Hand-over after the visit to the pool-accessory brand

The customer sells pool equipment online under its own label and wants a two-wheeled suction pool cleaner. It hangs on the pool pump's hose and drives itself around the pool. No electricity may enter the water. They expect 20,000 a year and sell at about 200 US dollars, so they ask for a factory cost near 45.

Their returns come from four complaints: stuck in a corner, jammed by debris, lying upside down, broken on arrival.

What they need:
- It runs on 4 to 7 m³/h, drawn through standard 38 mm hose. The push-on cuff tapers from 39.2 to 36.6 mm and is about 38 mm deep.
- It crawls at 5 m/min or faster with 6 m³/h flowing.
- It cleans level floors and 1:3 slopes, and climbs walls at the top of the flow range.
- It turns by itself and gets out of a square corner.
- It swallows leaves, twigs and grit up to 10 mm. The owner must be able to clear a jam without tools.
- If it lands tilted with the pump off, it rights itself.
- It fits, without hose, into a carton of 340 x 240 x 240 mm inside and weighs no more than 3.2 kg. The packed carton has to take a 0.8 m drop.
- Owners lift it out by the hose while it is still full of water: 40 N. They also put it down hard on the pool edge: allow 38 N on whatever lies lowest under the body.
- It lives in fresh chlorinated water and strong sun.

Suppliers and manufacturing methods are open.

**Design reasoning**

**What the brief asks in numbers**

The cleaner weighs about 2.8 kg in air and, by estimate, 6 N under water. A 1:3 slope then needs 6 × 0.32 = 1.9 N of push and a wall needs 6 N, plus hose drag. Speed, steering and grip must all come from the pump's water.

**Decisions**

1. **A water turbine drives the wheels.** A pulsing valve has fewer parts, but it only nudges the machine forward and cannot turn a wheel backward in a corner. At 6.3 m³/h, about 8% leaks past the rotor's hubs. The rest, 1.6 kg/s, passes a nozzle 25 mm wide and 19 mm high at 3.3 m/s and carries ½ × 1.6 × 3.3² = 8.7 W. I count on a quarter of that: 0.055 N m at 375 rpm, to be tested.

2. **Tyres of 210 mm.** The carton allows 240. The nose needs 51 mm rollers under it, and the belly over them lies 31 mm below the axle. A 160 mm tyre would leave 49 mm, too little for the roller.

3. **Gearing of 37:1, ending inside the wheel.** A 10-tooth rotor pinion drives a 30-tooth gear on the front shaft, and 10-tooth pinions drive 124-tooth rings in the wheels: 3 × 12.4 = 37.2. The wheels turn at 10 rpm, which is 6.6 m/min. Two 23-tooth idlers bridge the 82.5 mm from rotor to shaft. One 46-tooth idler would also span it, but would drive the cleaner backward. After friction I estimate 0.55 N m a wheel, so 1.1 / 0.105 = 10 N of push.

4. **Steering by reversing one wheel.** Stopping a wheel would put the centre of the turn 131.5 mm off the middle. Reversing it puts the centre 18 mm off, so the cleaner turns almost on the spot. A separate reversing gearbox would add a shaft and a clutch. Instead, each wheel has a 94-tooth gear inside its ring. The pinion crosses from ring to inner gear on a half shaft that swings 2.5° about a six-sided ball. The gap between the two sets of teeth is 16.1 mm and the pinion measures 15.1 mm, so it cannot engage both.

5. **A slow cam times the turns.** Six 3:1 meshes give 729:1, or one cam turn in about two minutes with two dips of unequal length. Two 27:1 worm stages would also do it, but need crossed shafts and thrust bearings in sandy water. The six compound gears are identical and sit on two parallel axes, one of which is the turbine shaft. Springs hold the follower on the cam with 46 N, and 26.6 N in a dip. At stall the teeth push back with 0.1 × 3 / 0.00625 × tan 25° × 144/130 = 25 N before friction.

6. **Suction space shut by rollers and a flap.** A fixed front lip that clears 10 mm grit over 211 mm would open 2,110 mm². The nozzle has 480, so little suction would remain. Four loose rollers lie on the floor and lift about 20 mm, each for its own leaf. They are rigid PVC, which sinks, so the space is shut before the pump starts.

7. **The rear flap also takes the drive's reaction.** The drive turns the body tail-down. A fixed skid would hold that, but would also stop the body from rearing at a wall. The hinged flap presses on the floor and folds up to 55° when the tyres push harder. A 12 x 200 mm stainless bar of 181 g loads it. The foam float sits high in the tail, the bar low, so that together they should right the body.

8. **A way through for debris.** The vanes clear the belly by 11 mm. A sprung flap stands about 1 mm from the vane tips and swings 30° to let leaves pass. Latch, cover, float and turbine cover all come off by hand.

9. **Wheels that stay tight.** Each runs on two water-flushed 6001 plastic ball bearings. An M5 screw clamps washer, steel sleeve and steel insert, metal on metal, so plastic creep cannot loosen it. With 40 N on one wheel the plastic journal sees 40 × 16.5 / 134 = 5 MPa, even without the sleeve's help.

10. **Cost settles the tooling.** At 20,000 a year, moulds pay for every plastic piece. One wheel moulding, with both gears in it, serves both sides; handed wheels would need a second large tool. Tub and side walls are one chassis moulding.

**How each family is made**

- Chassis and top cover: injection-moulded ASA, for the sun. Walls are mostly 2.5 mm, the chassis' side walls about 3 mm. Side slides core the chassis decks and form the shaft seats.
- Turbine cover: moulded ABS, drawn along the hose axis, which leans 10° forward in the body.
- Wheels, gears, rotor halves, cam, follower, follower roller, bush, debris flap, latch, hub caps, roller bar and hose fittings: moulded acetal, which runs wet without grease. Idlers, coupling gear, reduction gears and cam have three gates round the hub so that they fill evenly. The wheel fills from its centre, which is then drilled out.
- Half shafts and axles: PBT-GF30, for stiffness. The axles are moulded round their sleeves.
- Tyres TPU, skirt rollers rigid PVC, rear flap PP, swivel washers HDPE, float closed-cell foam: all moulded.
- Turbine shaft and flap weight: sawn stainless 316 bar. Roller pin: cold headed. Springs: wound stainless wire.
- Bought: bearings, three 6 x 45 mm dowels, grooved pins, screws, washers, sleeves and inserts.

There are no cables. The hose joins at a swivel, a flanged cone between two loose washers, so that it does not twist as the cleaner turns.

**Order of assembly**

1. Set the inserts hot in the chassis. Fit the bush, then the debris flap with its spring.
2. Press the rotor halves together and lay them in. Add idlers with their pins, coupling gear and plain half shaft.
3. Lay three reduction gears on their saddles and push in their pin. Put the follower in far back, push it forward against its springs and feed in the steering half shaft, which keeps it cocked.
4. Lay in the other gears and the cam, a dip toward the roller. Push the turbine shaft through and drive the four pin screws.
5. Fit rollers and bar, then the rear flap with its weight.
6. Fit axles, wheels, caps and screws.
7. Snap in the turbine cover with its swivel. Add float, top cover and latch.

For service, the owner pulls off the hose, opens the latch, lifts off cover and float, and bends back two clips to reach the turbine.

**Check against the brief**

- Carton: met. 300 x 210 x 210 mm on its wheels, under 220 high with rollers and flap hanging.
- Mass: met on the estimate, 2.8 kg against 3.2; first samples are to be weighed.
- Hose cuff: met, 39.2 to 36.6 mm over 38.5 mm of length.
- No electricity: met.
- Speed: about 6 m/min at 6 m³/h by calculation; to be tested, also at 4 m³/h.
- Slopes and walls: push suffices on paper. Grip on a wall needs an estimated 6 to 7 m³/h, and the hose must help hold the body's trim. To be tested in a tank.
- Corners and self-righting: to be tested, once the righting moment of float and bar is worked out for each way of lying.
- Debris: 10 mm grit fits the 11 mm clearance at the belly, but the nozzle's lip stands only 5 mm from the vanes; grit, leaves and twigs are to be tested. A larger stone can wedge.
- Clearing without tools: covers and float come off by hand, but the rotor stays on its shaft, so freeing a stone wedged under it is to be tested. If that fails, the floor under the rotor must open by hand.
- Lift by the hose, 40 N: the clips' arms see up to 21 × 3.3 / 9.8 + 21 / 27 = 8 MPa. The offset pull tends to spread them and their overlap is 1.3 mm, so this is to be tested. Their spread must be calculated first, and the barbs deepened if it comes near the overlap.
- Set-down, 38 N: the flap folds until it meets the stern; until then its two pins carry the load, at 19 / 12.6 = 1.5 MPa. The impact is to be tested. The rollers hang lower still, about 8 mm under the tyres. They lift freely at first; the load once they meet belly or bar has yet to be worked out.
- Carton drop: to be tested. Ribs under the stern back the flap's weight when it is folded.
- Sun and chlorine: ASA and UV-stabilised grades outside; exposure to be tested.
- Volume: moulding suits 20,000 a year, but capacity isn't shown. Cycle times for 40,000 wheels and 120,000 reduction gears, and the assembly time, are needed.
- Cost: not costed. The shared wheel, the six equal gears and the one-piece chassis serve it. A priced parts list must be set against the 45 dollars before tools are ordered.

Weak spots still open: the follower springs beat the stalled teeth by only 1 to 2 N, less than wound springs commonly vary, so they need more force before release; and the hubs leak some of the flow. Salt pools would need 316 wire for the flap and follower springs.

design.py (build123d, millimetres) builds the pieces and their assembly, and ends with product, the parts list, where each made piece names the folder of its shop programs. Its other words: bodies: what moves as one, the first standing still; joins: how the copies of a body hold; joints: a tree, each at 0 in the pose drawn; stops: copies that meet at the end of a range; loops: pins that close a linkage; couples: gears, screws, belts and cables; followers: pushed along until they touch; rolls: how it runs on the floor; springs: their two ends; order: each copy with the way it comes from, and how far; show: about six seconds of the product at work; along: threaded on before the wire is fixed; yearly: how many are made in a year; spec: the ratings, loads, sizes and flows of such a product; turn: leaves its place by turning; drives: what moves each axis. Part 1 of 3:

FILE: design.py
"""Two-wheeled suction pool cleaner: a water turbine drives both wheels, and a slow cam now and then reverses one of them."""

import functools
from math import acos, copysign, cos, degrees, pi, radians, sin, tan

from build123d import *


# The body is measured from the middle of the wheel axis: x to the steering wheel, y to the rear, z up from the cover joint.
# An outline is a list of corners, (u, v) or (u, v, radius).
TYRE_R = 105
LEAN = 6  # the body leans back on its wheels
WALL, DRAFT, TOOTH_DRAFT, SHUT_OFF = 2.5, 0.7, 0.55, 3
HALF_WIDTH = 108.5
NOSE_Y, TAIL_Y = -98.6, 98.3
CHEEK_R, CHEEK_Z = 99.6, -3.5

# Top cover
COVER_SECTION = [(NOSE_Y - 0.6, -23, 18), (NOSE_Y + 0.6, 23, 17), (-71, 28, 40), (-10, 52.6, 100), (44, 49, 30), (64, 20, 8), (TAIL_Y - 0.4, 15, 9), (TAIL_Y + 0.4, -15, 10), (40, -45, 20), (-40, -45, 20)]
CHEEK_SECTION = [(CHEEK_R + 0.2, HALF_WIDTH + 6), (CHEEK_R - 0.4, 101.5, 6), (81.5, 85.5, 30), (25, 67), (25, HALF_WIDTH + 6)]  # (radius, x)
CHEEK_BLEND, CHEEK_LIP = 2, (76, 19.5)  # the lip inside the cheek: its radius and where it starts
MOUND_SECTION = [(-99.7, -10), (-99.2, 16.5, 20), (-68.5, 46, 5), (-20, 47.5), (-20, -10)]
MOUND_FLANK = ((25.5, -66, 46), (0.72, 0, 0.69))  # a point and the normal
MOUND_SHOULDER = ((35, -80.5, 34.5), (0.44, -0.73, 0.53))
MOUND_BORDER = ((24, -99.4, 3), (0.45, -0.89, 0.08))
MOUND_EDGE, MOUND_BLEND, HOOD_EDGE, SCOOP_EDGE, FUNNEL_EDGE = 3, 4, 4, 1.2, 1.5
HOOD_R, HOOD_AT, HOOD_FACE = 26, (0, -62, 25.2), ((0, -68.4, 45.8), (0, -0.69, 0.72))
SCOOP_HALF, SCOOP_Y, SCOOP_FLOOR = 12.5, (-92, -68), 23.8
CREST_Y, CREST_EDGE, CREST_BLEND = -9.5, 2.5, 2
CREST_SECTION = [(-85, 10), (-85, 27), (0, 68, 98), (60, 42), (60, 10)]
CREST_CONE = [(51, 25), (39, 62)]  # (radius, z)
FUNNEL_CONE, FUNNEL_Y = [(28.3, 46), (34, 62)], -10.8
BULGE_HALF, BULGE_Y, BULGE_TOP = 74, (44, 96.5), 33  # room for the float
TAB_X, TAB_WIDTH, SLOT_Z = 81, 22, (-18, -11)
TAB_SECTION = [(93.6, 12), (94, -17.5), (95, -17.5), (96.9, -12.6), (96.9, -11.3), (95.4, -11.3), (95.6, 0.5), (96.6, 0.5), (96, 10)]
THUMB_HALF, THUMB_Y, THUMB_DEPTH = 8.5, (89, 97), 0.6  # oval dimples over the tabs
NOSE_RIB_X, NOSE_RIB, NOSE_RIB_SECTION = (-44, -34, 34, 44), 1.3, [(-96, 0), (-95.4, -3.5), (-92.6, -3.5), (-92.2, 20), (-96.5, 14), (-97.5, 0.5), (-96, 0.5)]  # they locate the cover in the nose

# Latch
LATCH_SECTION = [(-82.3, -29.6, 30), (-97.9, -10.5, 22), (-99.5, 0.5, 30), (-99.5, 16.5, 20), (-50, 64.3), (0, 64.3), (0, -50.3)]
LATCH_HALF, LATCH_PLAY, BED_PLAY, LATCH_FOOT = 18.6, 0.5, 1, -30.8
LATCH_FRONT = [(LATCH_HALF, -35), (LATCH_HALF, 19.5, 34), (29, 32), (22.3, 40.8)]  # (x, z) of one side
LATCH_PLAN = [(LATCH_HALF, -110), (LATCH_HALF, -98.6, 9), (29, -83.6), (22.3, -74)]  # (x, y) of one side
LATCH_DIP_Z, LATCH_DIP_Y = (0, 34.6, 48), (0, -80.4, 48)  # its hollow top edge
GROOVE_START, GROOVE_PITCH, GROOVE_R, GROOVE_DEPTH, GROOVES, GROOVE_MARGIN = -23, 3.1, 2.6, 0.25, 24, 2
HINGE_AT, HINGE_D, HOOK_D, LATCH_OPEN, NOTCH = (-75.5, -26.3), 4, 9.2, 94, 3.6
HINGE_FLATS, HOOK_MOUTH, HOOK_LIPS = 3.1, 2.7, 3.4  # the mouth snaps over the flats, so that the open latch stays on
HINGE_RIB = [(-2.8, 0), (-2, -3.6), (7.5, -6), (7.5, -2.5), (1.5, 2.6), (-1.5, 2.6)]  # stops the open latch
HOOK_HEEL = [(0, 0), (0, HOOK_D / 2), (-14, HOOK_D / 2 + 0.5), (-14, 0)]
HEEL_CORE = (2.8, (-81.3, -24.9))  # diameter and place
TOOTH_HALF = 6
# The tooth rides up on a lead of 16 degrees to its path, lets go over a 30 degree flank, and lies 8 under the lip that the finger pulls
TOOTH_SECTION = [(-88.7, 26), (-83.3, 26), (-82.65, 24.9), (-82.45, 24.9), (-76.5, 27.2), (-76.5, 28.3), (-86.2, 28.5)]
CATCH_SECTION = [(-86.3, 22.3), (-83.5, 25.7), (-83.2, 25.7), (-81.2, 22.3)]

# Chassis
BELLY = [(NOSE_Y - 1, 10), (NOSE_Y + 1, -10.5, 22), (-82, -29.5, 36), (-60, -35, 40), (-8, -37, 34)]
KEEL_Z, KEEL_Y, SKIRT_Z, FLOAT_FLOOR = -67, (-2.5, 29.3), -91, -24
STERN = [(KEEL_Y[1], KEEL_Z), (KEEL_Y[1] + 0.4, -44.5, 3), (47, -36, 30), (56, FLOAT_FLOOR - 0.5, 3), (TAIL_Y - 0.4, FLOAT_FLOOR, 5), (TAIL_Y + 0.2, 10)]
TUB = [*BELLY, (KEEL_Y[0], KEEL_Z), *STERN]
SIDE_FOOT, SIDE_INSIDE, BELLY_BLEND = -93, 104.5, 3.5
VENT_D, VENT_PITCH, VENT_X, VENT_Y, VENTS, DIMPLE = 6, 10.1, (37.6, 42.6, 37.6), (-86.4, -77, -68.5), 6, 1.2
VENTS_OPEN = (-60, 70)  # beyond these the vents lie under the shaft housings and are blind
DRAIN_X, DRAIN_Y, DRAIN_WIDTH = (46, 55, 64), (-56, -40), 4.5
WELL_HALF, WELL_Y, WELL_WALL = 31.3, (-48, 54.8), 2
INLET_HALF, INLET_Y = 12.5, (0.6, 26.4)
LIP_Y, LIP_Z, NOZZLE_FRONT = (13, 28.5), (-44.6, -42.2), -20  # lip and cheeks aim a jet of 3 m/s at the front vanes
GUIDE_FRONT_X, GUIDE_SIDE_Y, GUIDE_RIB, GUIDE_TOP = 12, (30, 46), 2, 5  # ribs that locate the turbine cover
CLIP_Y, CLIP_HALF, CLIP_THICK, CLIP_BARB, CLIP_TOP = (-57, 63.5), 6, 2.2, 1.9, 8.5  # two arms snap over the turbine cover's lips and take the pull of the hose
SADDLE_PLAY, SADDLE_SPREAD, SADDLE_RIB = 0.5, 10.2, 1.5  # ribs on which the reduction gears and the cam lie until their shafts are in
DECK_X, DECK_REAR, PAD_X, PAD_FRONT = -47.5, 19, 98, -11.7
PIN_D, PIN_SEAT, PIN_LAND, PIN_WAY, PIN_BOSS = 6, 6.1, 10, 7.2, 11.6
PIN_WINDOW = (-76, -62)  # here the pins lie bare, for pliers to draw them
SCREW_D, SCREW_L, SCREW_PILOT, SCREW_BOSS, SCREW_SEAT = 2.9, 9.5, 2.3, 6.6, 9
TOWER_X, TOWER_D, CRADLE_X = 81.4, 10.4, (36.4, 39.2)
TOWER_WEB_X, TOWER_WEB_TOP = (84.2, 85.8), -4  # braces the tower on the follower's housing, so that the cam's gear stays in mesh
SPIGOT_D, SPIGOT_H = 11, 3
INSERT_D, INSERT_L, INSERT_HEAD = 6.4, 8.5, (7.8, 1)  # a headed M5 insert, melted into the spigot
EAR_D, EAR_RIB, EAR_RIBS, SHELF_Z = 35, 2.4, (3.5, 10.4), (-13.4, -11)  # ear and shelf back the axle's flange
HOUSING_X, HOUSING_Y, GUIDE_HALF, SPRING_SEAT = 84, (-95.6, -30), 15.5, -92.8

# Gears, all of one module
# Their flanks are arcs through the involute and their roots are sharp
MODULE, PRESSURE_ANGLE, BACKLASH = 1.25, 25, 0.2
DRIVE_TEETH, IDLER_TEETH, COUPLING_TEETH, PINION_TEETH, RING_TEETH, SUN_TEETH = 10, 23, 30, 10, 124, 94
ROTOR_TEETH, STACK_TEETH = 12, 36  # each stage to the cam
SHAFT_Y = -MODULE * (RING_TEETH - PINION_TEETH) / 2
IDLER_Y = [SHAFT_Y + MODULE * ((COUPLING_TEETH + IDLER_TEETH) / 2 + k * IDLER_TEETH) for k in (1, 0)]
TURBINE_Y = IDLER_Y[0] + MODULE * (IDLER_TEETH + DRIVE_TEETH) / 2
STACK_Y = TURBINE_Y - MODULE * (ROTOR_TEETH + STACK_TEETH) / 2
GEAR_X, GEAR_FACE, GEAR_BORE, GEAR_HUB, GEAR_RIM, IDLER_HUB, LEAD_IN = -40.6, 11, 6.25, 10.6, 2.2, 13, 0.5
STACK_X, STACK_PITCH, STACK_FACE, STACK_GEARS, END_PLAY = 40, 6, 5.5, 6, 0.1
THRUST_R, GATE_RELIEF = 4.3, 0.6  # outside its thrust ring a hub clears the gate marks of the gear before it
PIN_L, IDLER_PIN_X, STACK_PIN_X, TURBINE_SHAFT, SHAFT_CHAMFER = 45, -79, 35.4, 187, 0.6
SCREWS_AT = [*((IDLER_PIN_X - SCREW_D / 2 - 0.1, y) for y in (TURBINE_Y, *IDLER_Y)), (STACK_PIN_X + PIN_L + SCREW_D / 2 + 0.1, STACK_Y)]  # each behind the end of a pin

# Turbine
ROTOR_D, ROTOR_HALF, VANE_HALF, DRUM_R, VANES = 82, 29.5, 23.5, 16.5, 5
PEG_D, PEG_L, PEG_PRESS = 4, 7, 0.06
VANE = [(15, 1.2), (26, -3.8, 15), (36.2, 0.7), (36.8, -0.7), (27, -6.8, 18), (15, -2)]  # its hollow side meets the jet
ROTOR_END, ROTOR_HUB, HUB_END, HUB_FLOOR = (-47.1, STACK_X + STACK_PITCH - END_PLAY), 18, 33.8, 32.2
HUB_WAY = ROTOR_HUB / 2 + 0.3  # the round hubs close the chamber's side walls; the pinions stand outside
DOME_SECTION = [(WELL_Y[0] - WALL, 0), (WELL_Y[0] - WALL + 1, 24, 18), (-22, 45.8, 14), (49.3, 45.8, 45.8), (WELL_Y[1] + WALL + 0.9, 0)]
CLIP_LIP_HALF, KEEPER_X, KEEPER = 9, 27, 1.6
FLAP_AT, FLAP_BEAD, FLAP_HALF, FLAP_SOCKET, FLAP_MOUTH, FLAP_LAND, FLAP_OPEN = (-39.5, -29), 4, 22.5, 4.3, 3.8, 1.8, 30
FLAP_SILL, SILL_PLAY = (8.3, 5), 0.3  # the flap's heel and the top of the sill that shuts the gap under it, from the flap's axis
FLAP_EAR_X, FLAP_EAR_Z, FLAP_POST = 26, (9, 14), 2  # ears on the blade's edges lean on two posts, which set its gap to the vanes
FLAP_POST_SECTION = [(9.2, -9), (9.2, 4), (10.9, 13), (11.7, 13), (13.2, 9), (13.5, -9)]
FLAP_BLADE = [(-0.8, 1.5), (5.9, 6.5), (10.3, 17, 50), (10.9, 35), (12.7, 35), (12.7, 16.5, 52), (FLAP_SILL[0], 5.6), (FLAP_SILL[0], 3.4), (5.9, 3.2), (1, -0.8)]
FLAP_NOTCH = [(-4, -4), (9, -4), (9, 4), (5.7, 4), (5.7, 7), (-4, 7)]  # clears the spring's coil
# The flap's torsion spring gives 71 N mm a radian: 62 N mm shut, 99 wide open. Its legs rise at these angles, to the blade and to the well's wall.
COIL_WIRE, COIL_R, COIL_TURNS, COIL_PITCH, COIL_X, COIL_PRELOAD, COIL_LEG, COIL_ANGLES = 1, 3, 6, 1.05, 14.6, 50, 17, (75, 106)

# Drive shaft and steering
JOURNAL_D, HEX_AF, HEX_L, SHAFT_CORE, RIB, RING_PITCH = 11, 9, 24, 4.4, 2.6, 20
PINION_X, PINION_LEAD, JOURNAL_X, BALL_X, BALL_HALF = (110.3, 126), 1.6, 93, -26, 4.5
COUPLING_D, COUPLING_X, BUSH_D, BUSH_BORE, BUSH_L, BUSH_FLANGE, BUSH_KEY = 16, (-59.5, -20), 18, 11.3, 8, (22, 1.5), 3
SOCKET_FLOOR = BALL_X - BALL_HALF - 0.4
PLAIN_END, STEERING_END = WALL + 0.3 - SOCKET_FLOOR, BALL_X - BALL_HALF
FOLLOWER_X, FOLLOWER_Y, EYE_LAND, EYE_D = (87, 107.5), (-74, -43.5), (99.5, 108.5), 11.4
SHIFT = 5.8  # of the follower; it carries the pinion from the ring gear to the sun gear
# The springs take up the play of cam, roller and eye; each is drawn on its loaded side, so that the pinion then stands at full depth.
CAM_PLAY, TRACER_PLAY, EYE_PLAY = 0.11, 0.11, 0.18
CAM_R, CAM_X, CAM_FALL, CAM_RISE, CAM_DIPS, CAM_HUB = 40, (88, 96), 14, 22, ((232, 11), (52, 20)), 22  # dips: middle and length of floor, in degrees
CAM_SPLINE = (STACK_X + (STACK_GEARS - 1) * STACK_PITCH + STACK_FACE + 0.3 - CAM_X[0], STACK_X + (STACK_GEARS + 1) * STACK_PITCH - CAM_X[0])
TRACER_D, TRACER_WIDTH, TRACER_PIN, TRACER_PIN_L, TRACER_HEAD, TRACER_CHAMFER, TRACER_KNURL = 12, 7.4, 4, 18, (7, 1), 0.4, 8
CAM_Y = TURBINE_Y + CAM_PLAY
TRACER_X, TRACER_Y = CAM_X[0] - 0.2, CAM_Y - CAM_R - TRACER_D / 2
TRACER_PIN_Y, EYE_Y = TRACER_Y + TRACER_PLAY, SHAFT_Y - EYE_PLAY
# Both springs give 46 N, and 26.6 N in a dip; stalled, the pinion presses back with 25.7 N less the train's friction.
SPRING_D, SPRING_WIRE, SPRING_COILS, SPRING_FREE, SPRING_FITTED, SPRING_X, SPRING_Z, SPRING_PEG = 7, 0.9, 15, 32.5, 18.8, 90.3, 11.3, 10

# Hose swivel, measured along its own axis
SWIVEL_Y, SWIVEL_LEAN = -0.9, 10
CONE_TIP_D, CONE_FOOT_D, CONE_TOP, CONE_WALL = 36.6, 39.2, 99, 2  # takes the push-on cuff of 38 mm pool hose
FLANGE_D, FLANGE_H, GATE_FLAT, WASHER_H, SEAT = 44, 2.2, 0.6, 1, 54  # the flat keeps the gate's stub off the neck
NECK_D, NECK_BORE, NECK_TOP = 49.2, 44.6, 58.5
COLLAR_D, COLLAR_FOOT, COLLAR_TOP = 52.8, 53.7, 60.5
BARB_WIDTH, BARB_H, BARB_Z, BARB_ANGLES = 7, 0.8, (56, 58), (-10, 110, 230)

# Tyre and wheel, measured from the middle of the tread
TRACK = 263
TYRE_HALF, TREAD_R, RIM_R, BEAD_H, BEAD_HALF = 17.5, 96.5, 88.5, 1.2, 3
LUG_PAIRS, LUG_TIP, LUG_ROOT, LUG_LONG, LUG_SHORT = 46, 3.6, 4.6, 18.5, 12.5
SPINE_R, SPINE_HALF = 104, 1.1
TYRE_PHASE = 7.6
TYRE_GRIP, KEYS, KEY_WIDTH = 0.9, 4, 8  # the tyre as moulded is so much under the rim's radius; keys across the groove drive it
SPOKES, SPOKE_PHASE, GUSSETS = 15, 4.5, 5
DISH = [(23, 2.5), (45, 4.5, 36), (76, 12.5, 45), (RIM_R - 1, 15.8)]  # (radius, height) of the outer face
SPOKE_TOP = [(21, 9.5), (48, 14.6, 150), (RIM_R - 0.7, 16.7)]
SPOKE_PLAN = [(1.7, 19), (2.7, 64, 70), (8.3, RIM_R + 1)]  # (half width, radius)
HUB_R, HUB_TOP, RIM_TOP = 24, 14.5, 16.9
CAP_D, CAP_TOP, CAP_BORE, CAP_SEAT, CAP_FOOT = 36, 17.8, 10.3, 12, 12.5
BEARING_BORE, BEARING_RACE, BEARING_D, BEARING_H, BEARING_Z, BEARING_PRESS, HUB_BORE = 12, 17, 28, 8, (-16.5, 1), 0.08, 25  # 6001
AXLE_FLANGE, AXLE_SHOULDER, AXLE_END = (34, 4), 16, 9.3
AXLE_STEP, AXLE_L = (TRACK / 2 + z - HALF_WIDTH for z in (BEARING_Z[0], AXLE_END))  # from the face that bears on the chassis
AXLE_D, AXLE_PRESS, AXLE_CHAMFER, AXLE_ROOT = BEARING_BORE - 0.05, 0.06, 0.5, 0.25
# The wheel screw clamps washer, sleeve and insert, metal on metal
SLEEVE_D, SLEEVE_BORE, SLEEVE_L, WHEEL_WASHER, WHEEL_SCREW_L = 8, 5.3, 30, (10, 1), 40
SLEEVE_X = HALF_WIDTH + SPIGOT_H + INSERT_HEAD[1]
WASHER_X = SLEEVE_X + SLEEVE_L
WASHER_SEAT = WASHER_X - TRACK / 2
SPOKE_CORES = [((0.7, 60.7), (1.3, 66.6), 13.2), ((1.8, 69.7), (3.2, 75.9), 13.9), ((4.2, 81), (5.2, 85), 14.4)]  # (half width, radius) of both ends, and roof
GUSSET, GUSSET_FOOT = 1.6, 45
SUN_LAND, RING_LAND = 4.3, 12.3  # where the teeth end in the dish
WEAR_RING = (67, 69.3)  # keeps the half shafts in

# Skirts
ROLLER_D, ROLLER_L, ROLLER_PITCH, ROLLER_Y, ROLLERS = 51, 51.6, 52.1, -47.5, 4
BAR_AT, BAR_TURN, BAR_WIDTH, BAR_HEIGHT, BAR_FLANGE, BAR_ROUND = (-38, -75), 15, 20, 8, 4, 1.9
BAR_BARB, BAR_TIP, BAR_SPRING, BAR_HEAD = 0.7, 3.3, 24, 2
SKIRT_AT, SKIRT_BEAD, SKIRT_HALF, SKIRT_KNUCKLE, SKIRT_DROP, SKIRT_FOLD = (34.2, -68), 8, 104.6, 17, 10, 55
GROOVED_PIN_D, GROOVED_PIN_L, GROOVED_PIN_OVER, GROOVED_PIN_HEAD, GROOVED_PIN_TIP, GROOVED_PIN_X = 4, 16, 4.25, (7, 2.4), 1.2, HALF_WIDTH + 0.8  # ISO 8746
SKIRT_BLADE = [(-0.6, -1.1), (20, -33.3, 9), (61, -18.4, 1.2), (60.2, -15.4, 1.2), (21.3, -29.5, 6), (4.05, -2.2), (4, 0)]
SKIRT_RIB, SKIRT_RIB_X, SKIRT_RIB_TOP = 2.2, (34, 102.4), -5  # the ribs meet the stern when the flap has folded
SKIRT_HEEL = [(-3, -1.1), (-1.45, -22), (19, -29.1), (3, -2)]  # meets the keel when the flap has dropped
WEIGHT_D, WEIGHT_L, WEIGHT_AT = 12, 200, (48, -11.8)
HOOK_X, HOOK_WIDTH, HOOK_THICK, HOOK_BARB = 68, 16, 1.6, 0.8  # they snap over the weight
WEIGHT_SEAT_X, WEIGHT_SEAT_RIB, WEIGHT_SEAT_PLAY = (48, 86), 1.8, 0.3  # ribs under the stern
WEIGHT_SEAT_SECTION = [(69.5, -20), (68.5, -34.8), (62, -34.8), (48, -29), (48, -20)]
FLOAT_HALF, FLOAT_Y, FLOAT_Z = 56, (57.3, 92.5), (-21.5, 30.5)
SCALLOP_X, SCALLOP_HALF, SCALLOP_DEPTH, SCALLOP_FLOOR, CLIP_NOTCH_HALF = 39, 7, 12, 2, 23  # in the float's front

FRONT = Plane.XZ  # (x, z), its normal points forward
SWIVEL = Plane(origin=(0, SWIVEL_Y, 0), x_dir=(1, 0, 0), z_dir=(0, -sin(radians(SWIVEL_LEAN)), cos(radians(SWIVEL_LEAN))))
ON_SWIVEL = Plane(SWIVEL.location.inverse())  # the body's own plane, seen from the swivel


def across(y, z=0):
    """The plane (y, z) whose normal is the transverse axis through that point."""
    return Plane(origin=(0, y, z), x_dir=(0, 1, 0), z_dir=(1, 0, 0))


def upright(x, y):
    return Plane(origin=(x, y, 0))


def slope(length, draft=DRAFT):
    return abs(length) * tan(radians(draft))


def polar(radius, angle):
    return radius * cos(radians(angle)), radius * sin(radians(angle))


def round_trip(corners):
    return zip([corners[-1], *corners], corners, [*corners[1:], corners[0]])


def outline(corners):
    """A face through the corners, rounded where they have a radius."""
    edges, bends = [], []
    for before, here, after in round_trip(corners):
        p = Vector(*here[:2])
        if len(here) < 3:
            bends.append((p, None, p))
            continue
        a, b, r = (Vector(*before[:2]) - p).normalized(), (Vector(*after[:2]) - p).normalized(), here[2]
        half = acos(a.dot(b)) / 2
        bends.append((p + a * (r / tan(half)), p + (a + b).normalized() * (r / sin(half) - r), p + b * (r / tan(half))))
    for _, (start, middle, end), following in round_trip(bends):
        if middle is not None:
            edges.append(Edge.make_three_point_arc(start, middle, end))
        edges.append(Edge.make_line(end, following[0]))
    return Face(Wire(edges))


def inset(corners, by):
    """The outline that lies so far inside another."""
    hand = copysign(1, sum(a[0] * b[1] - b[0] * a[1] for _, a, b in round_trip(corners)))
    moved = []
    for before, here, after in round_trip(corners):
        p = Vector(*here[:2])
        a, b = (p - Vector(*before[:2])).normalized(), (Vector(*after[:2]) - p).normalized()
        p += Vector(-a.Y - b.Y, a.X + b.X) * (hand * by / (1 + a.dot(b)))
        moved.append((p.X, p.Y, *(max(r - by * hand * copysign(1, a.cross(b).Z), 0.4) for r in here[2:])))
    return moved


def oblong(u0, u1, v0, v1, *radius):
    return [(u0, v0, *radius), (u1, v0, *radius), (u1, v1, *radius), (u0, v1, *radius)]


def hexagon(flats):
    return [polar(flats / 2 / cos(radians(30)), 60 * k) for k in range(6)]


def both_sides(side, *middle):
    """An outline from the corners of one side."""
    return [*side, *middle, *((-u, *rest) for u, *rest in reversed(side))]


def prism(corners, plane, start, end, draft=0.0):
    """An outline drawn from start to end along the plane's normal; draft narrows it on the way."""
    first = plane.offset(start) * outline(corners)
    if not draft:
        return Solid.extrude(first, plane.z_dir * (end - start))
    last = plane.offset(end) * outline(inset(corners, slope(end - start, draft)))
    return Solid.make_loft([first.outer_wire(), last.outer_wire()], ruled=True)


def turned(corners, plane=Plane.XY):
    """An outline (radius, height) revolved about the plane's normal."""
    return Solid.revolve(Plane.XZ * outline(corners), 360, Axis.Z).moved(plane.location)


def peg(d, plane, start, end, draft=0.0):
    """A round pin along the plane's normal, of that diameter at its start."""
    return turned([(0, start), (d / 2, start), (d / 2 - slope(end - start, draft), end), (0, end)], plane)


def running_bore(d, start, end, plane=Plane.XY):
    """A moulded bore: two drafted pins that meet in its middle."""
    mouth = d / 2 + slope((end - start) / 2, TOOTH_DRAFT)
    return turned([(0, start), (mouth, start), (d / 2, (start + end) / 2), (mouth, end), (0, end)], plane)


def led_bore(d, start, end):
    """The same, with a lead-in for the pin at its start."""
    mouth = d / 2 + slope((end - start) / 2, TOOTH_DRAFT)
    return turned([(0, start), (mouth + LEAD_IN, start), (mouth, start + LEAD_IN), (d / 2, (start + end) / 2), (mouth, end), (0, end)])


def gear_outline(count, thin=0.0, phase=0.0, inside=False):
    """Involute teeth, the first on the x axis, thinned all round; inside: the hole in a ring gear."""
    angle, pitch_r = radians(PRESSURE_ANGLE), MODULE * count / 2
    base = pitch_r * cos(angle)
    tip, root = pitch_r + MODULE * (1.2 if inside else 1) - thin, pitch_r - MODULE * (1 if inside else 1.2) - thin
    width = pi * MODULE / 2 + BACKLASH / (2 if inside else -2) - 2 * thin / cos(angle)
    foot = max(root, base + 0.02)

    def flank(r, middle, side):
        roll = acos(base / max(r, foot))
        return polar(r, middle + side * degrees(width / 2 / pitch_r + tan(angle) - angle - tan(roll) + roll))

    edges = []
    for k in range(count):
        middle, following = phase + 360 * k / count, phase + 360 * (k + 1) / count
        rise, fall = ([flank(r, middle, side) for r in (foot, (foot + tip) / 2, tip)] for side in (-1, 1))
        tooth = [Edge.make_three_point_arc(*rise), Edge.make_line(rise[-1], fall[-1]), Edge.make_three_point_arc(*reversed(fall))]
        if foot > root:
            tooth = [Edge.make_line(flank(root, middle, -1), rise[0]), *tooth, Edge.make_line(fall[0], flank(root, middle, 1))]
        edges += [*tooth, Edge.make_line(flank(root, middle, 1), flank(root, following, -1))]
    return Wire(edges)


def gear(count, start, end, thin=0.0, draft=0.0, **kind):
    """A spur gear along z; with draft its teeth thin out toward the end."""
    first = Pos(0, 0, start) * gear_outline(count, thin, **kind)
    if not draft:
        return Solid.extrude(Face(first), (0, 0, end - start))
    return Solid.make_loft([first, Pos(0, 0, end) * gear_outline(count, thin + slope(end - start, draft), **kind)], ruled=True)


def root_radius(count):
    return MODULE * (count / 2 - 1.2)


# ---- Top cover and latch


def behind_latch(depth):
    """All that lies deeper than this under the latch's face."""
    return prism(inset(LATCH_SECTION, depth), Plane.YZ, -60, 60)


def latch_bed(grow):
    """The latch's bed in the cover."""
    plan = inset(both_sides(LATCH_PLAN, LATCH_DIP_Y), -LATCH_PLAY / 2 - grow)
    return prism(plan, Plane.XY, -8, 60, -DRAFT).cut(behind_latch(WALL + BED_PLAY + grow))


def finger_scoop(grow):
    plan = both_sides([(SCOOP_HALF, SCOOP_Y[0]), (SCOOP_HALF - 1, SCOOP_Y[1], 10)])
    return prism(inset(plan, -grow), Plane.XY, SCOOP_FLOOR - grow, 60, -3)


def funnel(grow):
    """The opening round the swivel."""
    (r0, z0), (r1, z1) = FUNNEL_CONE
    if grow:
        return turned([(0, z0), (r0 + grow, z0), (r1 + grow, z1), (0, z1)], upright(0, FUNNEL_Y))
    return turned([(0, z0 - 10), (r0 - 0.5, z0 - 10), (r0, z0 + 1), (r1, z1), (0, z1)], upright(0, FUNNEL_Y))


@functools.cache
def cover_form(wall):
    """The cover's outside, or with a wall the room under it."""
    with BuildPart() as mound:
        add(prism(inset(MOUND_SECTION, wall), Plane.YZ, -90, 90))
        for (x, y, z), (nx, ny, nz) in (MOUND_FLANK, MOUND_SHOULDER, MOUND_BORDER):
            for side in (1, -1):
                split(bisect_by=Plane(origin=(side * x, y, z), z_dir=(side * nx, ny, nz)).offset(-wall), keep=Keep.BOTTOM)
        if not wall:
            fillet([e for e in mound.edges() if e.center().Z > -9 and e.center().Y < -25 and abs(e.center().X) > 5], MOUND_EDGE)
    with BuildPart() as hood:
        with Locations(HOOD_AT):
            Sphere(HOOD_R - wall, rotation=(0, 90, 0))
        split(bisect_by=Plane(origin=HOOD_FACE[0], z_dir=HOOD_FACE[1]).offset(-wall), keep=Keep.BOTTOM)
        fillet(hood.faces().filter_by(GeomType.PLANE).edges(), HOOD_EDGE - wall)
    with BuildPart() as crest:
        (r0, z0), (r1, z1) = CREST_CONE
        add(turned([(0, z0), (r0 - wall, z0), (r1 - wall, z1), (0, z1)], upright(0, CREST_Y)))
        add(prism(inset(CREST_SECTION, wall), Plane.YZ, -60, 60), mode=Mode.INTERSECT)
        if not wall:
            fillet([e for e in crest.edges(Select.NEW) if e.geom_type != GeomType.LINE], CREST_EDGE)
    with BuildPart() as bulge:
        add(prism(inset(oblong(-BULGE_HALF, BULGE_HALF, *BULGE_Y, 12), wall), Plane.XY, -5, BULGE_TOP - wall, 5))
        fillet(bulge.edges().group_by(Axis.Z)[-1], 6 - wall)
    with BuildPart() as form:
        add(prism(inset(COVER_SECTION, wall), Plane.YZ, -HALF_WIDTH, HALF_WIDTH))
        cheek = turned(inset(CHEEK_SECTION, wall), Plane(origin=(0, 0, CHEEK_Z), x_dir=(0, 0, -1), z_dir=(1, 0, 0)))
        add([cheek, cheek.mirror(Plane.YZ)])
        if not wall:
            fillet([e for e in form.edges(Select.NEW) if 70 < abs(e.center().X) < HALF_WIDTH - 1], CHEEK_BLEND)
        add(prism(oblong(-120, 120, -5, 120), Plane.YZ, -HALF_WIDTH - wall, HALF_WIDTH + wall), mode=Mode.INTERSECT)
        for swelling, blend in ((mound, MOUND_BLEND), (crest, CREST_BLEND), (hood, 0), (bulge, 0)):
            add(swelling.part & prism(oblong(-120, 120, -5, 120), Plane.YZ, -120, 120))
            if blend and not wall:
                fillet([e for e in form.edges(Select.NEW) if e.center().Z > -4], blend)
        split(bisect_by=Plane.XY.offset(-wall), keep=Keep.TOP)
    return form.part


@functools.cache
def cover_room(wall=WALL):
    return cover_form(wall).cut(funnel(wall)).cut(latch_bed(wall)).cut(finger_scoop(wall))


def cheek_lip():
    """A stiffening lip that closes the cheek toward the wheel."""
    radius, foot = CHEEK_LIP
    wall = prism([(HALF_WIDTH - 2, foot), (HALF_WIDTH + 4, foot), (HALF_WIDTH + 4, CHEEK_R), (HALF_WIDTH - 2 - slope(CHEEK_R - foot), CHEEK_R)], FRONT, -110, 110)
    return wall.cut(peg(2 * radius, across(0, CHEEK_Z), 100, 120))


def cover_tabs():
    section = prism(TAB_SECTION, Plane.YZ, -HALF_WIDTH, HALF_WIDTH)
    return [section & prism(oblong(x - TAB_WIDTH / 2, x + TAB_WIDTH / 2, 0, 2 * TAIL_Y), Plane.XY, 15, -20, DRAFT) for x in (-TAB_X, TAB_X)]


def thumb_dimples():
    skin = prism(inset(COVER_SECTION, THUMB_DEPTH), Plane.YZ, -HALF_WIDTH, HALF_WIDTH)
    return [prism(oblong(x - THUMB_HALF, x + THUMB_HALF, *THUMB_Y, 3.9), Plane.XY, 8, 18, -DRAFT).cut(skin) for x in (-TAB_X, TAB_X)]


def make_top_cover():
    """Two tabs hook into the chassis at the rear; the latch holds the nose down."""
    with BuildPart() as cover:
        add(cover_form(0))
        for opening, edge in ((funnel(0), FUNNEL_EDGE), (finger_scoop(0), SCOOP_EDGE)):
            add(opening, mode=Mode.SUBTRACT)
            fillet([e for e in cover.edges(Select.NEW) if e.center().Z > SCOOP_FLOOR + 1.5], edge)
        for hollow in (latch_bed(0), cover_room().cut(cheek_lip(), cheek_lip().mirror(Plane.YZ))):
            add(hollow, mode=Mode.SUBTRACT)
        add([prism(NOSE_RIB_SECTION, Plane.YZ, -HALF_WIDTH, HALF_WIDTH) & prism(oblong(x - NOSE_RIB / 2, x + NOSE_RIB / 2, -110, -80), Plane.XY, -4, 21, -TOOTH_DRAFT) for x in NOSE_RIB_X])
        add(prism(CATCH_SECTION, Plane.YZ, -TOOTH_HALF, TOOTH_HALF))
        add(cover_tabs())
        add(thumb_dimples(), mode=Mode.SUBTRACT)
    return cover.part


def latch_grooves():
    """Fine grooves across the latch's face, for grip."""
    face = Wire((Plane.YZ * outline(inset(LATCH_SECTION, GROOVE_DEPTH - GROOVE_R))).edges().filter_by(lambda e: e.center().Y < -60))
    walk = [face.position_at(k / 1000) for k in range(1001)]
    walk = walk if walk[0].Z < walk[-1].Z else walk[::-1]
    first = next(k for k, p in enumerate(walk) if p.Z > GROOVE_START)
    spots = [walk[first + round(k * GROOVE_PITCH * 1000 / face.length)] for k in range(GROOVES)]
    field = prism(inset(both_sides(LATCH_FRONT, LATCH_DIP_Z), GROOVE_MARGIN), FRONT, 60, 110)
    return [s for p in spots for s in (peg(2 * GROOVE_R, across(p.Y, p.Z), -40, 40) & field).solids()]


def hook_cores():
    """The hook's bore, the mouth that snaps over the flats of the bar when the latch is wide open, and a hole that cores the heel."""
    plane = Plane(across(*HINGE_AT).location * Rot(0, 0, 90 - LATCH_OPEN))
    mouth = [(0, -HOOK_MOUTH / 2), (2.4, -HOOK_MOUTH / 2), (6, -2.2), (6, 2.2), (2.4, HOOK_MOUTH / 2), (0, HOOK_MOUTH / 2)]
    mouths = [prism(mouth, plane, 0, side * LATCH_HALF, -TOOTH_DRAFT) for side in (-1, 1)]
    return [running_bore(HINGE_D + 0.3, -LATCH_HALF, LATCH_HALF, plane).fuse(*mouths), running_bore(HEEL_CORE[0], -LATCH_HALF, LATCH_HALF, across(*HEEL_CORE[1]))]


def hook_notch():
    """It passes the rib that carries the hinge bar."""
    return prism(both_sides([(NOTCH / 2, HINGE_AT[0] + 10), (NOTCH / 2, HINGE_AT[0] - 5.5, 1.5)]), Plane.XY, -40, -15)


def before_latch_edges():
    """All that lies in front of the latch's hollow top edge and of its lower edge at the hinge."""
    top = prism(both_sides([(80, -150), (80, -98.3), (40, -98.3), LATCH_PLAN[-1]], LATCH_DIP_Y), Plane.XY, 24, 80)
    return top.fuse(prism(oblong(-80, 80, -150, HINGE_AT[0]), Plane.XY, -80, 24))


def make_latch():
    """Its hook turns on a bar in the chassis, and its tooth snaps over the catch in the cover's scoop."""
    with BuildPart() as latch:
        add(behind_latch(0))
        add(behind_latch(WALL), mode=Mode.SUBTRACT)
        add(prism(both_sides(LATCH_FRONT, LATCH_DIP_Z), FRONT, 60, 110), mode=Mode.INTERSECT)
        add(before_latch_edges(), mode=Mode.INTERSECT)
        add(latch_grooves(), mode=Mode.SUBTRACT)
        add(peg(HOOK_D, across(*HINGE_AT), -LATCH_HALF, LATCH_HALF))
        add(prism(HOOK_HEEL, across(*HINGE_AT), -LATCH_HALF, LATCH_HALF) & behind_latch(WALL / 2))
        add([*hook_cores(), hook_notch()], mode=Mode.SUBTRACT)
        add(prism(TOOTH_SECTION, Plane.YZ, -LATCH_HALF, LATCH_HALF) & prism(oblong(-TOOTH_HALF, TOOTH_HALF, 0, 60), FRONT, 90, 70, DRAFT))
        split(bisect_by=Plane.XY.offset(LATCH_FOOT), keep=Keep.TOP)
        split(bisect_by=FRONT.offset(-HINGE_AT[0] - HOOK_LIPS), keep=Keep.TOP)
    return latch.part


# ---- Chassis


def tub(depth, half=HALF_WIDTH - 1):
    return prism(inset(TUB, depth), Plane.YZ, -half, half)


def latch_channel(grow):
    """The latch's bed in the chassis."""
    half = LATCH_HALF + LATCH_PLAY + grow
    return prism(oblong(-half, half, -110, HINGE_AT[0] + 7 + grow), Plane.XY, 2, -45, -DRAFT).cut(behind_latch(WALL + LATCH_PLAY + grow))


@functools.cache
def chassis_room():
    """The inside of the tub, before anything stands in it."""
    half = HALF_WIDTH - WALL - 0.1
    return (tub(WALL) & prism(oblong(-half, half, -120, 120), Plane.XY, 1, -80, DRAFT)).cut(latch_channel(WALL))


def standing(x0, x1, y0, y1, top, *radius):
    """A drafted block that stands on the tub's floor."""
    return prism(oblong(x0, x1, y0, y1, *radius), Plane.XY, top, KEEL_Z, -DRAFT) & tub(WALL / 2)


def side_pocket(corners, side, deep_x, tubes):
    """A pocket that cores out a deck from the side wall and leaves tubes (y, diameter) under it."""
    mouth = side * (HALF_WIDTH + 1)
    pocket = prism(inset(TUB, WALL), Plane.YZ, mouth, deep_x, DRAFT) & prism(corners, Plane.YZ, mouth, deep_x, DRAFT)
    return pocket.cut(*(peg(d, across(y), mouth + side, deep_x - side, -DRAFT) for y, d in tubes)) if tubes else pocket


def follower_guide():
    """The pocket in which the follower slides, with channels for its springs."""
    lip = SPRING_Z - SPRING_D / 2 - 0.4
    channel = [(GUIDE_HALF, SPRING_SEAT), (lip, SPRING_SEAT), (lip, SPRING_SEAT + 3), (lip - 2, SPRING_SEAT + 3), (lip - 2, SPRING_SEAT - 1.2)]
    side = [(8, STACK_Y + 5), (8, HOUSING_Y[1] + 7), (GUIDE_HALF, HOUSING_Y[1] + 2), *channel]
    return prism(inset([(y, z) for z, y in both_sides(side)], -slope(1)), Plane.YZ, HALF_WIDTH + 1, HOUSING_X + WALL, DRAFT)


def pin_bore(y):
    """A seat for a pin in the deck, and its way in through the side wall."""
    return turned([(0, -HALF_WIDTH - 3), (PIN_WAY / 2, -HALF_WIDTH - 3), (PIN_SEAT / 2, DECK_X - PIN_LAND), (PIN_SEAT / 2, DECK_X + 1), (0, DECK_X + 1)], across(y))


@functools.cache
def side_cores(side):
    """All that is cored out of the chassis from one side wall."""
    mouth, tube, roof = side * (HALF_WIDTH + 3), PIN_BOSS - 0.8, 0.3 - WALL
    front, rear = PAD_FRONT + WALL - 0.5, DECK_REAR - WALL + 0.5
    bar = Plane(across(*BAR_AT).location * Rot(0, 0, BAR_TURN))
    cores = [
        peg(INSERT_D, across(0), mouth + side, side * (HALF_WIDTH + SPIGOT_H - INSERT_L - 2.5)),
        prism(inset(oblong(-BAR_WIDTH / 2, BAR_WIDTH / 2, -BAR_HEIGHT / 2, BAR_HEIGHT / 2, BAR_ROUND), -0.2), bar, mouth, side * (SIDE_INSIDE - 0.5), DRAFT),
        peg(GROOVED_PIN_OVER + 0.25, across(*SKIRT_AT), mouth, side * (SIDE_INSIDE - 0.5)),
    ]
    if side < 0:
        low, bush_tube = 0.2 - tube / 2, (SHAFT_Y, BUSH_D + 4.2)
        stepped = [(SHAFT_Y + 1, KEEL_Z), (PAD_FRONT - 0.2, KEEL_Z), (PAD_FRONT - 0.2, low), (PAD_FRONT - 1.9, low), (PAD_FRONT - 4.9, roof), (SHAFT_Y + 1, roof)]
        cores.append(side_pocket(oblong(-110, SHAFT_Y - 1, KEEL_Z, roof), side, DECK_X - WALL, [bush_tube]))
        cores.append(side_pocket(stepped, side, DECK_X - WALL, [bush_tube, (IDLER_Y[1], tube)]))
        cores.append(side_pocket(oblong(front, rear, KEEL_Z, SHELF_Z[0]), side, DECK_X - WALL, []))
        cores += [side_pocket(oblong(*span, SHELF_Z[1], low), side, DECK_X - WALL, []) for span in ((front, -1), (1, rear))]
        cores.append(prism(oblong(-BUSH_KEY / 2 - 0.15, BUSH_KEY / 2 + 0.15, 0, BUSH_D / 2 + WALL + 0.1), across(SHAFT_Y), mouth, BUSH_KEY + 0.3 - HALF_WIDTH))
        seat = -HALF_WIDTH + BUSH_L + 0.5
        cores.append(turned([(0, mouth), (BUSH_D / 2, mouth), (BUSH_D / 2, seat), (BUSH_D / 2 - 0.3, seat), (COUPLING_D / 2 + 0.15, DECK_X - 8), (COUPLING_D / 2 + 0.15, DECK_X + 1), (0, DECK_X + 1)], across(SHAFT_Y)))
        return [*cores, *(pin_bore(y) for y in (TURBINE_Y, *IDLER_Y))]
    for y0, y1 in ((front, -1), (1, rear)):
        for z0, z1 in ((KEEL_Z, SHELF_Z[0]), (SHELF_Z[1], roof)):
            cores.append(side_pocket(oblong(y0, y1, z0, z1), side, PAD_X + WALL, [(TURBINE_Y, tube), (0, SPIGOT_D + 1.6)]))
    slot = oblong(SHAFT_Y - JOURNAL_D / 2 - 0.5, SHAFT_Y + JOURNAL_D / 2 + SHIFT, -JOURNAL_D / 2 - 0.5, JOURNAL_D / 2 + 0.5, JOURNAL_D / 2)
    return [
        *cores,
        follower_guide(),
        side_pocket(oblong(-110, HOUSING_Y[1] - WALL + 0.3, KEEL_Z, -GUIDE_HALF - WALL + 0.3), side, HOUSING_X + WALL, []),
        prism(slot, Plane.YZ, HOUSING_X + WALL + 1, HOUSING_X - 1, DRAFT),
        peg(PIN_SEAT, across(TURBINE_Y), mouth, PAD_X - 1),
        peg(PIN_SEAT, across(STACK_Y), HOUSING_X + WALL + 1, STACK_PIN_X - 0.1),
    ]


def vents():
    """Three rows of holes under the nose, and drain slots in front of the gear stack."""
    holes, skin = [], prism(inset(TUB, DIMPLE), Plane.YZ, -HALF_WIDTH, HALF_WIDTH)
    for x0, y in zip(VENT_X, VENT_Y):
        for x in (side * (x0 + k * VENT_PITCH) for side in (-1, 1) for k in range(VENTS)):
            hole = peg(VENT_D + 0.6, upright(x, y), -40, -14, 1)
            holes.append(hole.cut(tub(WALL + 1.5)) if VENTS_OPEN[0] < x < VENTS_OPEN[1] else hole.cut(skin))
    return [*holes, *(prism(oblong(x - DRAIN_WIDTH / 2, x + DRAIN_WIDTH / 2, *DRAIN_Y, 2), Plane.XY, -40, -30, 1) for x in DRAIN_X)]


def latch_window():
    half = LATCH_HALF + LATCH_PLAY + 0.2
    return prism(oblong(-half, half, HINGE_AT[0] - 10.5, HINGE_AT[0] + 6.5), Plane.XY, -11, -36, -DRAFT)


def inlet():
    return prism(oblong(-INLET_HALF, INLET_HALF, *INLET_Y, 3), Plane.XY, KEEL_Z - 1, LIP_Z[0], DRAFT)


def tower_core():
    return peg(TOWER_D - 3.4, upright(TOWER_X, STACK_Y), -50, -PIN_D / 2 - 2.2, DRAFT)


def tab_slots(reach=1):
    return [prism(oblong(x - TAB_WIDTH / 2 - 0.6, x + TAB_WIDTH / 2 + 0.6, *SLOT_Z, 0.5), FRONT, -TAIL_Y - reach, -TAIL_Y + WALL + 1.2) for x in (-TAB_X, TAB_X)]


def cover_guides():
    """Ribs on the outside of the well; above its rim they stand clear of the turbine cover and locate it."""
    half, front, flank = GUIDE_RIB / 2, WELL_Y[0] - WALL, WELL_HALF + WELL_WALL
    ribs = []
    for side in (-1, 1):
        x = side * GUIDE_FRONT_X
        ribs += [standing(x - half, x + half, front - 3.4, front - 0.3, GUIDE_TOP), standing(x - half + 0.2, x + half - 0.2, front - 3.2, front + 1, -0.5)]
        for y in GUIDE_SIDE_Y:
            post, web = (sorted((side * (flank + start), side * (flank + end))) for start, end in ((0.8, 4), (-0.5, 3.8)))
            ribs += [standing(*post, y - half, y + half, GUIDE_TOP), standing(*web, y - half + 0.2, y + half - 0.2, -0.5)]
    return ribs


def axle_ear(side):
    """A ribbed half disc above the joint, on which the upper half of the axle's flange bears."""
    plate = prism(oblong(*sorted((side * (HALF_WIDTH - WALL - 0.1), side * (HALF_WIDTH + 4))), -EAR_D, EAR_D), Plane.XY, -1, EAR_D / 2, DRAFT)
    ribs = [prism(oblong(*sorted((side * PAD_X, side * HALF_WIDTH)), y - EAR_RIB / 2, y + EAR_RIB / 2), Plane.XY, -1, EAR_D / 2, DRAFT) for at in EAR_RIBS for y in (-at, at)]
    disc = peg(EAR_D, across(0), side * HALF_WIDTH, side * (PAD_X - 1), 8)
    return [piece & disc for piece in (plate, *ribs)]


def spigot(side):
    """It locates the wheel axle and holds the threaded insert."""
    r, end = SPIGOT_D / 2, HALF_WIDTH + SPIGOT_H
    return turned([(0, side * PAD_X), (r, side * PAD_X), (r, side * (end - LEAD_IN)), (r - LEAD_IN, side * end), (0, side * end)], across(0))


def by_clip(y, corners):
    """An outline (outward from the turbine cover's lip at y, z) in the body's (y, z)."""
    return [(y + copysign(1, y) * u, z) for u, z in corners]


def clip_width():
    """A clip and the window under its barb taper alike, at the angle on which the mould's halves shut."""
    return prism(both_sides([(CLIP_HALF + slope(CLIP_TOP - KEEL_Z, SHUT_OFF), KEEL_Z), (CLIP_HALF, CLIP_TOP)]), FRONT, -110, 110)


def cover_clip(y):
    """An arm that stands on the floor beside the well; a finger bends it back to free the turbine cover."""
    catch = WALL + 0.2
    reach = catch - KEEL_Z
    section = [(0.3 + slope(reach, TOOTH_DRAFT), KEEL_Z), (0.3, catch), (-CLIP_BARB, catch), (-CLIP_BARB, catch + 0.6), (0.7, catch + 4.6), (0.9, CLIP_TOP), (0.1 + CLIP_THICK, CLIP_TOP), (0.3 + CLIP_THICK + slope(reach, 1.5), KEEL_Z)]
    return prism(by_clip(y, section), Plane.YZ, -2 * CLIP_HALF, 2 * CLIP_HALF) & clip_width() & tub(WALL / 2)


def clip_window(y):
    """The way of the steel that rises through the floor to form the underside of a clip's barb."""
    catch, foot = WALL + 0.2, KEEL_Z / 2 - 5
    flare = slope(catch - foot, SHUT_OFF)
    section = [(0.3 + slope(catch - foot, TOOTH_DRAFT), foot), (0.3, catch), (-CLIP_BARB - 0.5, catch), (-CLIP_BARB - 0.5 - flare, foot)]
    return prism(by_clip(y, section), Plane.YZ, -2 * CLIP_HALF, 2 * CLIP_HALF) & clip_width()


def flap_seat():
    """Two saddles into which the debris flap's bead snaps, the sill behind its heel, and the posts against which its spring shuts it."""
    (y, z), (face, top), well = FLAP_AT, FLAP_SILL, WELL_HALF + WELL_WALL / 2
    hollow = peg(FLAP_SOCKET, across(y, z), 0.5 - WELL_HALF, WELL_HALF - 0.5).fuse(prism(oblong(-FLAP_MOUTH / 2, FLAP_MOUTH / 2, 0, 4), across(y, z), 0.5 - WELL_HALF, WELL_HALF - 0.5))
    saddles = [standing(*sorted((side * (FLAP_HALF + 0.6), side * well)), y - FLAP_BEAD, y + FLAP_BEAD, z + FLAP_LAND).cut(hollow) for side in (-1, 1)]
    sill = prism([(face - 0.1, -9), (face, top), (face + 0.8, top), (face + 1.8, top - 2), (face + 1.9, -9)], across(y + SILL_PLAY, z), -well, well)
    stop, inner, crown = prism(FLAP_POST_SECTION, across(y, z), -well, well), FLAP_HALF + 0.8, z + FLAP_EAR_Z[1]
    posts = [stop & standing(*sorted((side * inner, side * (inner + FLAP_POST))), y, 0, crown) for side in (-1, 1)]
    return [*saddles, sill & tub(WALL / 2), *posts]


def gear_saddles():
    """Ribs just under the teeth of the reduction gears, and one under the cam."""
    seat, half, end = MODULE * (STACK_TEETH / 2 + 1) + SADDLE_PLAY, SADDLE_RIB / 2, STACK_X + STACK_GEARS * STACK_PITCH
    rooms = [peg(2 * seat, across(y), STACK_X - 5, end + 5) for y in (STACK_Y, TURBINE_Y)]
    ribs = [standing(STACK_X + 2, end - 2, y - half, y + half, top).cut(*rooms) for y, top in ((STACK_Y - SADDLE_SPREAD, -20), ((STACK_Y + TURBINE_Y) / 2, -19), (TURBINE_Y + SADDLE_SPREAD, -20))]
    return [*ribs, standing(CAM_X[0], PAD_X + 1, TURBINE_Y - half, TURBINE_Y + half, -CAM_R - SADDLE_PLAY)]

def weight_seats():
    """Ribs that close the cradles of the folded rear flap, so that its weight lands in them and is not flung out of its hooks."""
    folded = Plane(across(*SKIRT_AT).location * Rot(0, 0, SKIRT_FOLD) * Pos(*WEIGHT_AT))
    section = prism(WEIGHT_SEAT_SECTION, Plane.YZ, -PAD_X, PAD_X).cut(peg(WEIGHT_D + 2 * WEIGHT_SEAT_PLAY, folded, -HALF_WIDTH, HALF_WIDTH), tub(WALL / 2))
    half = WEIGHT_SEAT_RIB / 2
    return [section & prism(oblong(x - half, x + half, 0, TAIL_Y), Plane.XY, -36, -20, -DRAFT) for at in WEIGHT_SEAT_X for x in (-at, at)]


def make_chassis():
    """A tub between two round side walls, which shut in the suction under it."""
    well, pin_r = WELL_HALF + WELL_WALL, PIN_BOSS / 2
    between = prism(oblong(-SIDE_INSIDE, SIDE_INSIDE, -130, 130), Plane.XY, 5, -104, -DRAFT)
    with BuildPart() as under_nose:
        add(prism([(-125, 10), *BELLY, (KEEL_Y[0] + 5.5, KEEL_Z - 30), (-125, KEEL_Z - 30)], Plane.YZ, -120, 120))
        add(between, mode=Mode.INTERSECT)
        fillet([e for e in under_nose.edges() if abs(e.center().X) > 100 and e.center().Y > -110 and KEEL_Z - 29 < e.center().Z < 4], BELLY_BLEND)
    with BuildPart() as under_stern:
        skirt = [(KEEL_Y[1] - WALL - 0.1, KEEL_Z), (KEEL_Y[1] - WALL + 0.2, SKIRT_Z), (KEEL_Y[1] - 0.4, SKIRT_Z)]
        add(prism([(-20, -100), (-20, KEEL_Z), *skirt, *STERN, (125, 10), (125, -100)], Plane.YZ, -120, 120))
        add(between, mode=Mode.INTERSECT)
    with BuildPart() as chassis:
        # Side walls and tub
        with BuildSketch(Plane.YZ):
            with Locations((0, -CHEEK_Z)):
                Circle(CHEEK_R)
            Rectangle(2 * CHEEK_R + 2, -SIDE_FOOT, align=(Align.CENTER, Align.MAX), mode=Mode.INTERSECT)
        extrude(amount=HALF_WIDTH, both=True)
        for hollow in (under_nose.part, under_stern.part, chassis_room(), latch_channel(0)):
            add(hollow, mode=Mode.SUBTRACT)
        add(weight_seats())

        # Turbine well, with its inlet, nozzle, the seat of the debris flap and the clips of the turbine cover
        chamber = prism(oblong(-WELL_HALF, WELL_HALF, *WELL_Y), Plane.XY, 1, KEEL_Z, DRAFT)
        add(standing(-well, well, WELL_Y[0] - WALL, WELL_Y[1] + 1, 0).cut(chamber))
        add(standing(-HALF_WIDTH + 2, HALF_WIDTH - 2, WELL_Y[1], WELL_Y[1] + WALL, 0))
        add([standing(x - 1, x + 1, WELL_Y[1] + 1, TAIL_Y, -0.3) for x in (-FLOAT_HALF - 1, FLOAT_HALF + 1)])
        add(cover_guides())
        add(standing(-INLET_HALF - WELL_WALL, INLET_HALF + WELL_WALL, *LIP_Y, LIP_Z[1]))
        add([standing(*sorted((side * (INLET_HALF + 0.3), side * (INLET_HALF + WELL_WALL + 0.1))), NOZZLE_FRONT, LIP_Y[0] + 1, LIP_Z[1]) for side in (-1, 1)])
        add(inlet(), mode=Mode.SUBTRACT)
        add(flap_seat())
        add([cover_clip(y) for y in CLIP_Y])
        add([clip_window(y) for y in CLIP_Y], mode=Mode.SUBTRACT)
        add(prism(both_sides([(HUB_WAY + 0.15, 2), (HUB_WAY, -HUB_WAY, HUB_WAY - 0.1)]), across(TURBINE_Y), -well - 2, well + 2), mode=Mode.SUBTRACT)

        # Deck of the drive gears
        add(standing(-HALF_WIDTH + 1, DECK_X, -110, DECK_REAR, 0))
        add([peg(d, across(y), -HALF_WIDTH, DECK_X) for y, d in ((TURBINE_Y, PIN_BOSS), *((y, PIN_BOSS) for y in IDLER_Y), (SHAFT_Y, BUSH_D + 2 * WALL))])
        add(prism(oblong(WALL + 1 - PAD_X, DECK_X - WALL, IDLER_Y[0] + pin_r + 0.8, TURBINE_Y - pin_r - 1, 2), Plane.XY, 1, -3.2, 5), mode=Mode.SUBTRACT)
        add(prism(oblong(*PIN_WINDOW, IDLER_Y[1] - PIN_BOSS, TURBINE_Y + PIN_BOSS), Plane.XY, 0, PIN_BOSS, -3), mode=Mode.SUBTRACT)

        # Steering side: pad of the wheel, housing of the follower, supports of the gear stack
        add(standing(PAD_X, HALF_WIDTH - 1, PAD_FRONT, DECK_REAR, 0))
        add(peg(PIN_BOSS, across(TURBINE_Y), PAD_X, HALF_WIDTH))
        add(standing(HOUSING_X, HALF_WIDTH - 1, -110, HOUSING_Y[1], 0))
        roof = GUIDE_HALF + WALL
        add(prism([(HOUSING_Y[0], -1), (HOUSING_Y[0] + 0.3, roof, 7), (HOUSING_Y[1] - 0.3, roof), (HOUSING_Y[1], -1)], Plane.YZ, HOUSING_X - 1, HALF_WIDTH) & prism(oblong(HOUSING_X, 120, -120, 0), Plane.XY, 0, 30, DRAFT))
        add(prism([(HOUSING_Y[1] - 2, -1), (HOUSING_Y[1] - 2, roof), (HOUSING_Y[1] + 4, roof, 3), (STACK_Y + 8, 9, 3), (STACK_Y + 9, -1)], Plane.YZ, HALF_WIDTH - WALL - 0.1, HALF_WIDTH))
        add(prism(both_sides([(pin_r + 0.7, KEEL_Z), (pin_r, pin_r, pin_r - 0.2)]), across(STACK_Y), 30, 45) & standing(*CRADLE_X, -40, 0, pin_r + 1))
        add(standing(well - 1, CRADLE_X[0] + 1, STACK_Y - 0.8, STACK_Y + 0.8, -0.3))
        add(peg(TOWER_D, upright(TOWER_X, STACK_Y), 4.5, KEEL_Z, -DRAFT) & tub(WALL / 2))
        add(standing(*TOWER_WEB_X, HOUSING_Y[1] - 1, STACK_Y - 1, TOWER_WEB_TOP))
        add(tower_core(), mode=Mode.SUBTRACT)
        add(gear_saddles())

        # Seats of the wheel axles, and bosses of the screws that keep the pins
        for side in (-1, 1):
            add([*axle_ear(side), spigot(side)])
        add([peg(SCREW_BOSS, upright(*at), SCREW_SEAT, 0, -DRAFT) for at in SCREWS_AT])
        for side in (-1, 1):
            add(side_cores(side), mode=Mode.SUBTRACT)
        add([peg(SCREW_PILOT, upright(*at), 0, SCREW_SEAT) for at in SCREWS_AT], mode=Mode.SUBTRACT)

        # Hinge bar of the latch, vents and the slots of the cover's tabs
        add(standing(-LATCH_HALF - 3.2, LATCH_HALF + 3.2, HINGE_AT[0] - 5, HINGE_AT[0] + 8.5, HINGE_AT[1] + 4))
        add([latch_channel(0), latch_window()], mode=Mode.SUBTRACT)
        add(peg(HINGE_D, across(*HINGE_AT), -LATCH_HALF - 2, LATCH_HALF + 2) & prism(oblong(-HINGE_FLATS / 2, HINGE_FLATS / 2, -3, 3), across(*HINGE_AT), -30, 30))
        add(prism(HINGE_RIB, across(*HINGE_AT), -NOTCH / 2 + 0.4, NOTCH / 2 - 0.4))
        add(vents(), mode=Mode.SUBTRACT)
        add(tab_slots(), mode=Mode.SUBTRACT)
    return chassis.part


# ---- Wheels


def tyre_keys(radius, width, phase=0):
    """Blocks across the rim's groove, or the gaps for them in the tyre's bead."""
    band = turned(oblong(radius - BEAD_H - 0.5, radius, -BEAD_HALF, BEAD_HALF))
    return [Rot(0, 0, phase + 360 * k / KEYS) * (band & prism(oblong(0, TYRE_R, -width / 2, width / 2), Plane.XY, -TYRE_HALF, TYRE_HALF)) for k in range(KEYS)]


def make_tyre():
    """Staggered lugs on a thin spine. It is stretched over the rim; its bead snaps into the groove, between the keys."""
    lean, bore = slope(TYRE_HALF, TOOTH_DRAFT), RIM_R - TYRE_GRIP
    side = [(TREAD_R - lean, TYRE_HALF, 1), (bore + lean, TYRE_HALF), (bore, BEAD_HALF), (bore - BEAD_H, BEAD_HALF - 0.6)]
    with BuildPart() as lug:  # it stands out on one side and is bevelled on the other
        section = [(TREAD_R - 1, -LUG_ROOT / 2), (TYRE_R, -LUG_TIP / 2), (TYRE_R, LUG_TIP / 2), (TREAD_R - 1, LUG_ROOT / 2)]
        add([prism(section, Plane.XY, 0, end, TOOTH_DRAFT) for end in (LUG_LONG, 1.2 - TYRE_HALF)])
        split(bisect_by=Plane(origin=(TYRE_R, 0, -LUG_SHORT), z_dir=(1, 0, -1.3)), keep=Keep.BOTTOM)
    with BuildPart() as tyre:
        spine = [(TREAD_R, -SPINE_HALF), (SPINE_R, -SPINE_HALF), (SPINE_R, SPINE_HALF), (TREAD_R, SPINE_HALF)]
        add(turned([*spine, *side, *((r, -z, *rest) for r, z, *rest in reversed(side))]))
        add(tyre_keys(bore, KEY_WIDTH + 0.4, -TYRE_PHASE), mode=Mode.SUBTRACT)
        with PolarLocations(0, LUG_PAIRS):
            add([lug.part, Rot(0, 0, 180 / LUG_PAIRS) * Rot(180, 0, 0) * lug.part], clean=False)
    return tyre.part


def spoke_cores():
    """Pockets that hollow the spokes from behind, between the rings."""
    pockets = [prism(both_sides([inner_end, outer_end]), Plane.XY, SUN_LAND - 1, roof, 1) for inner_end, outer_end, roof in SPOKE_CORES]
    return [Rot(0, 0, SPOKE_PHASE + 360 * k / SPOKES) * pocket for k in range(SPOKES) for pocket in pockets]
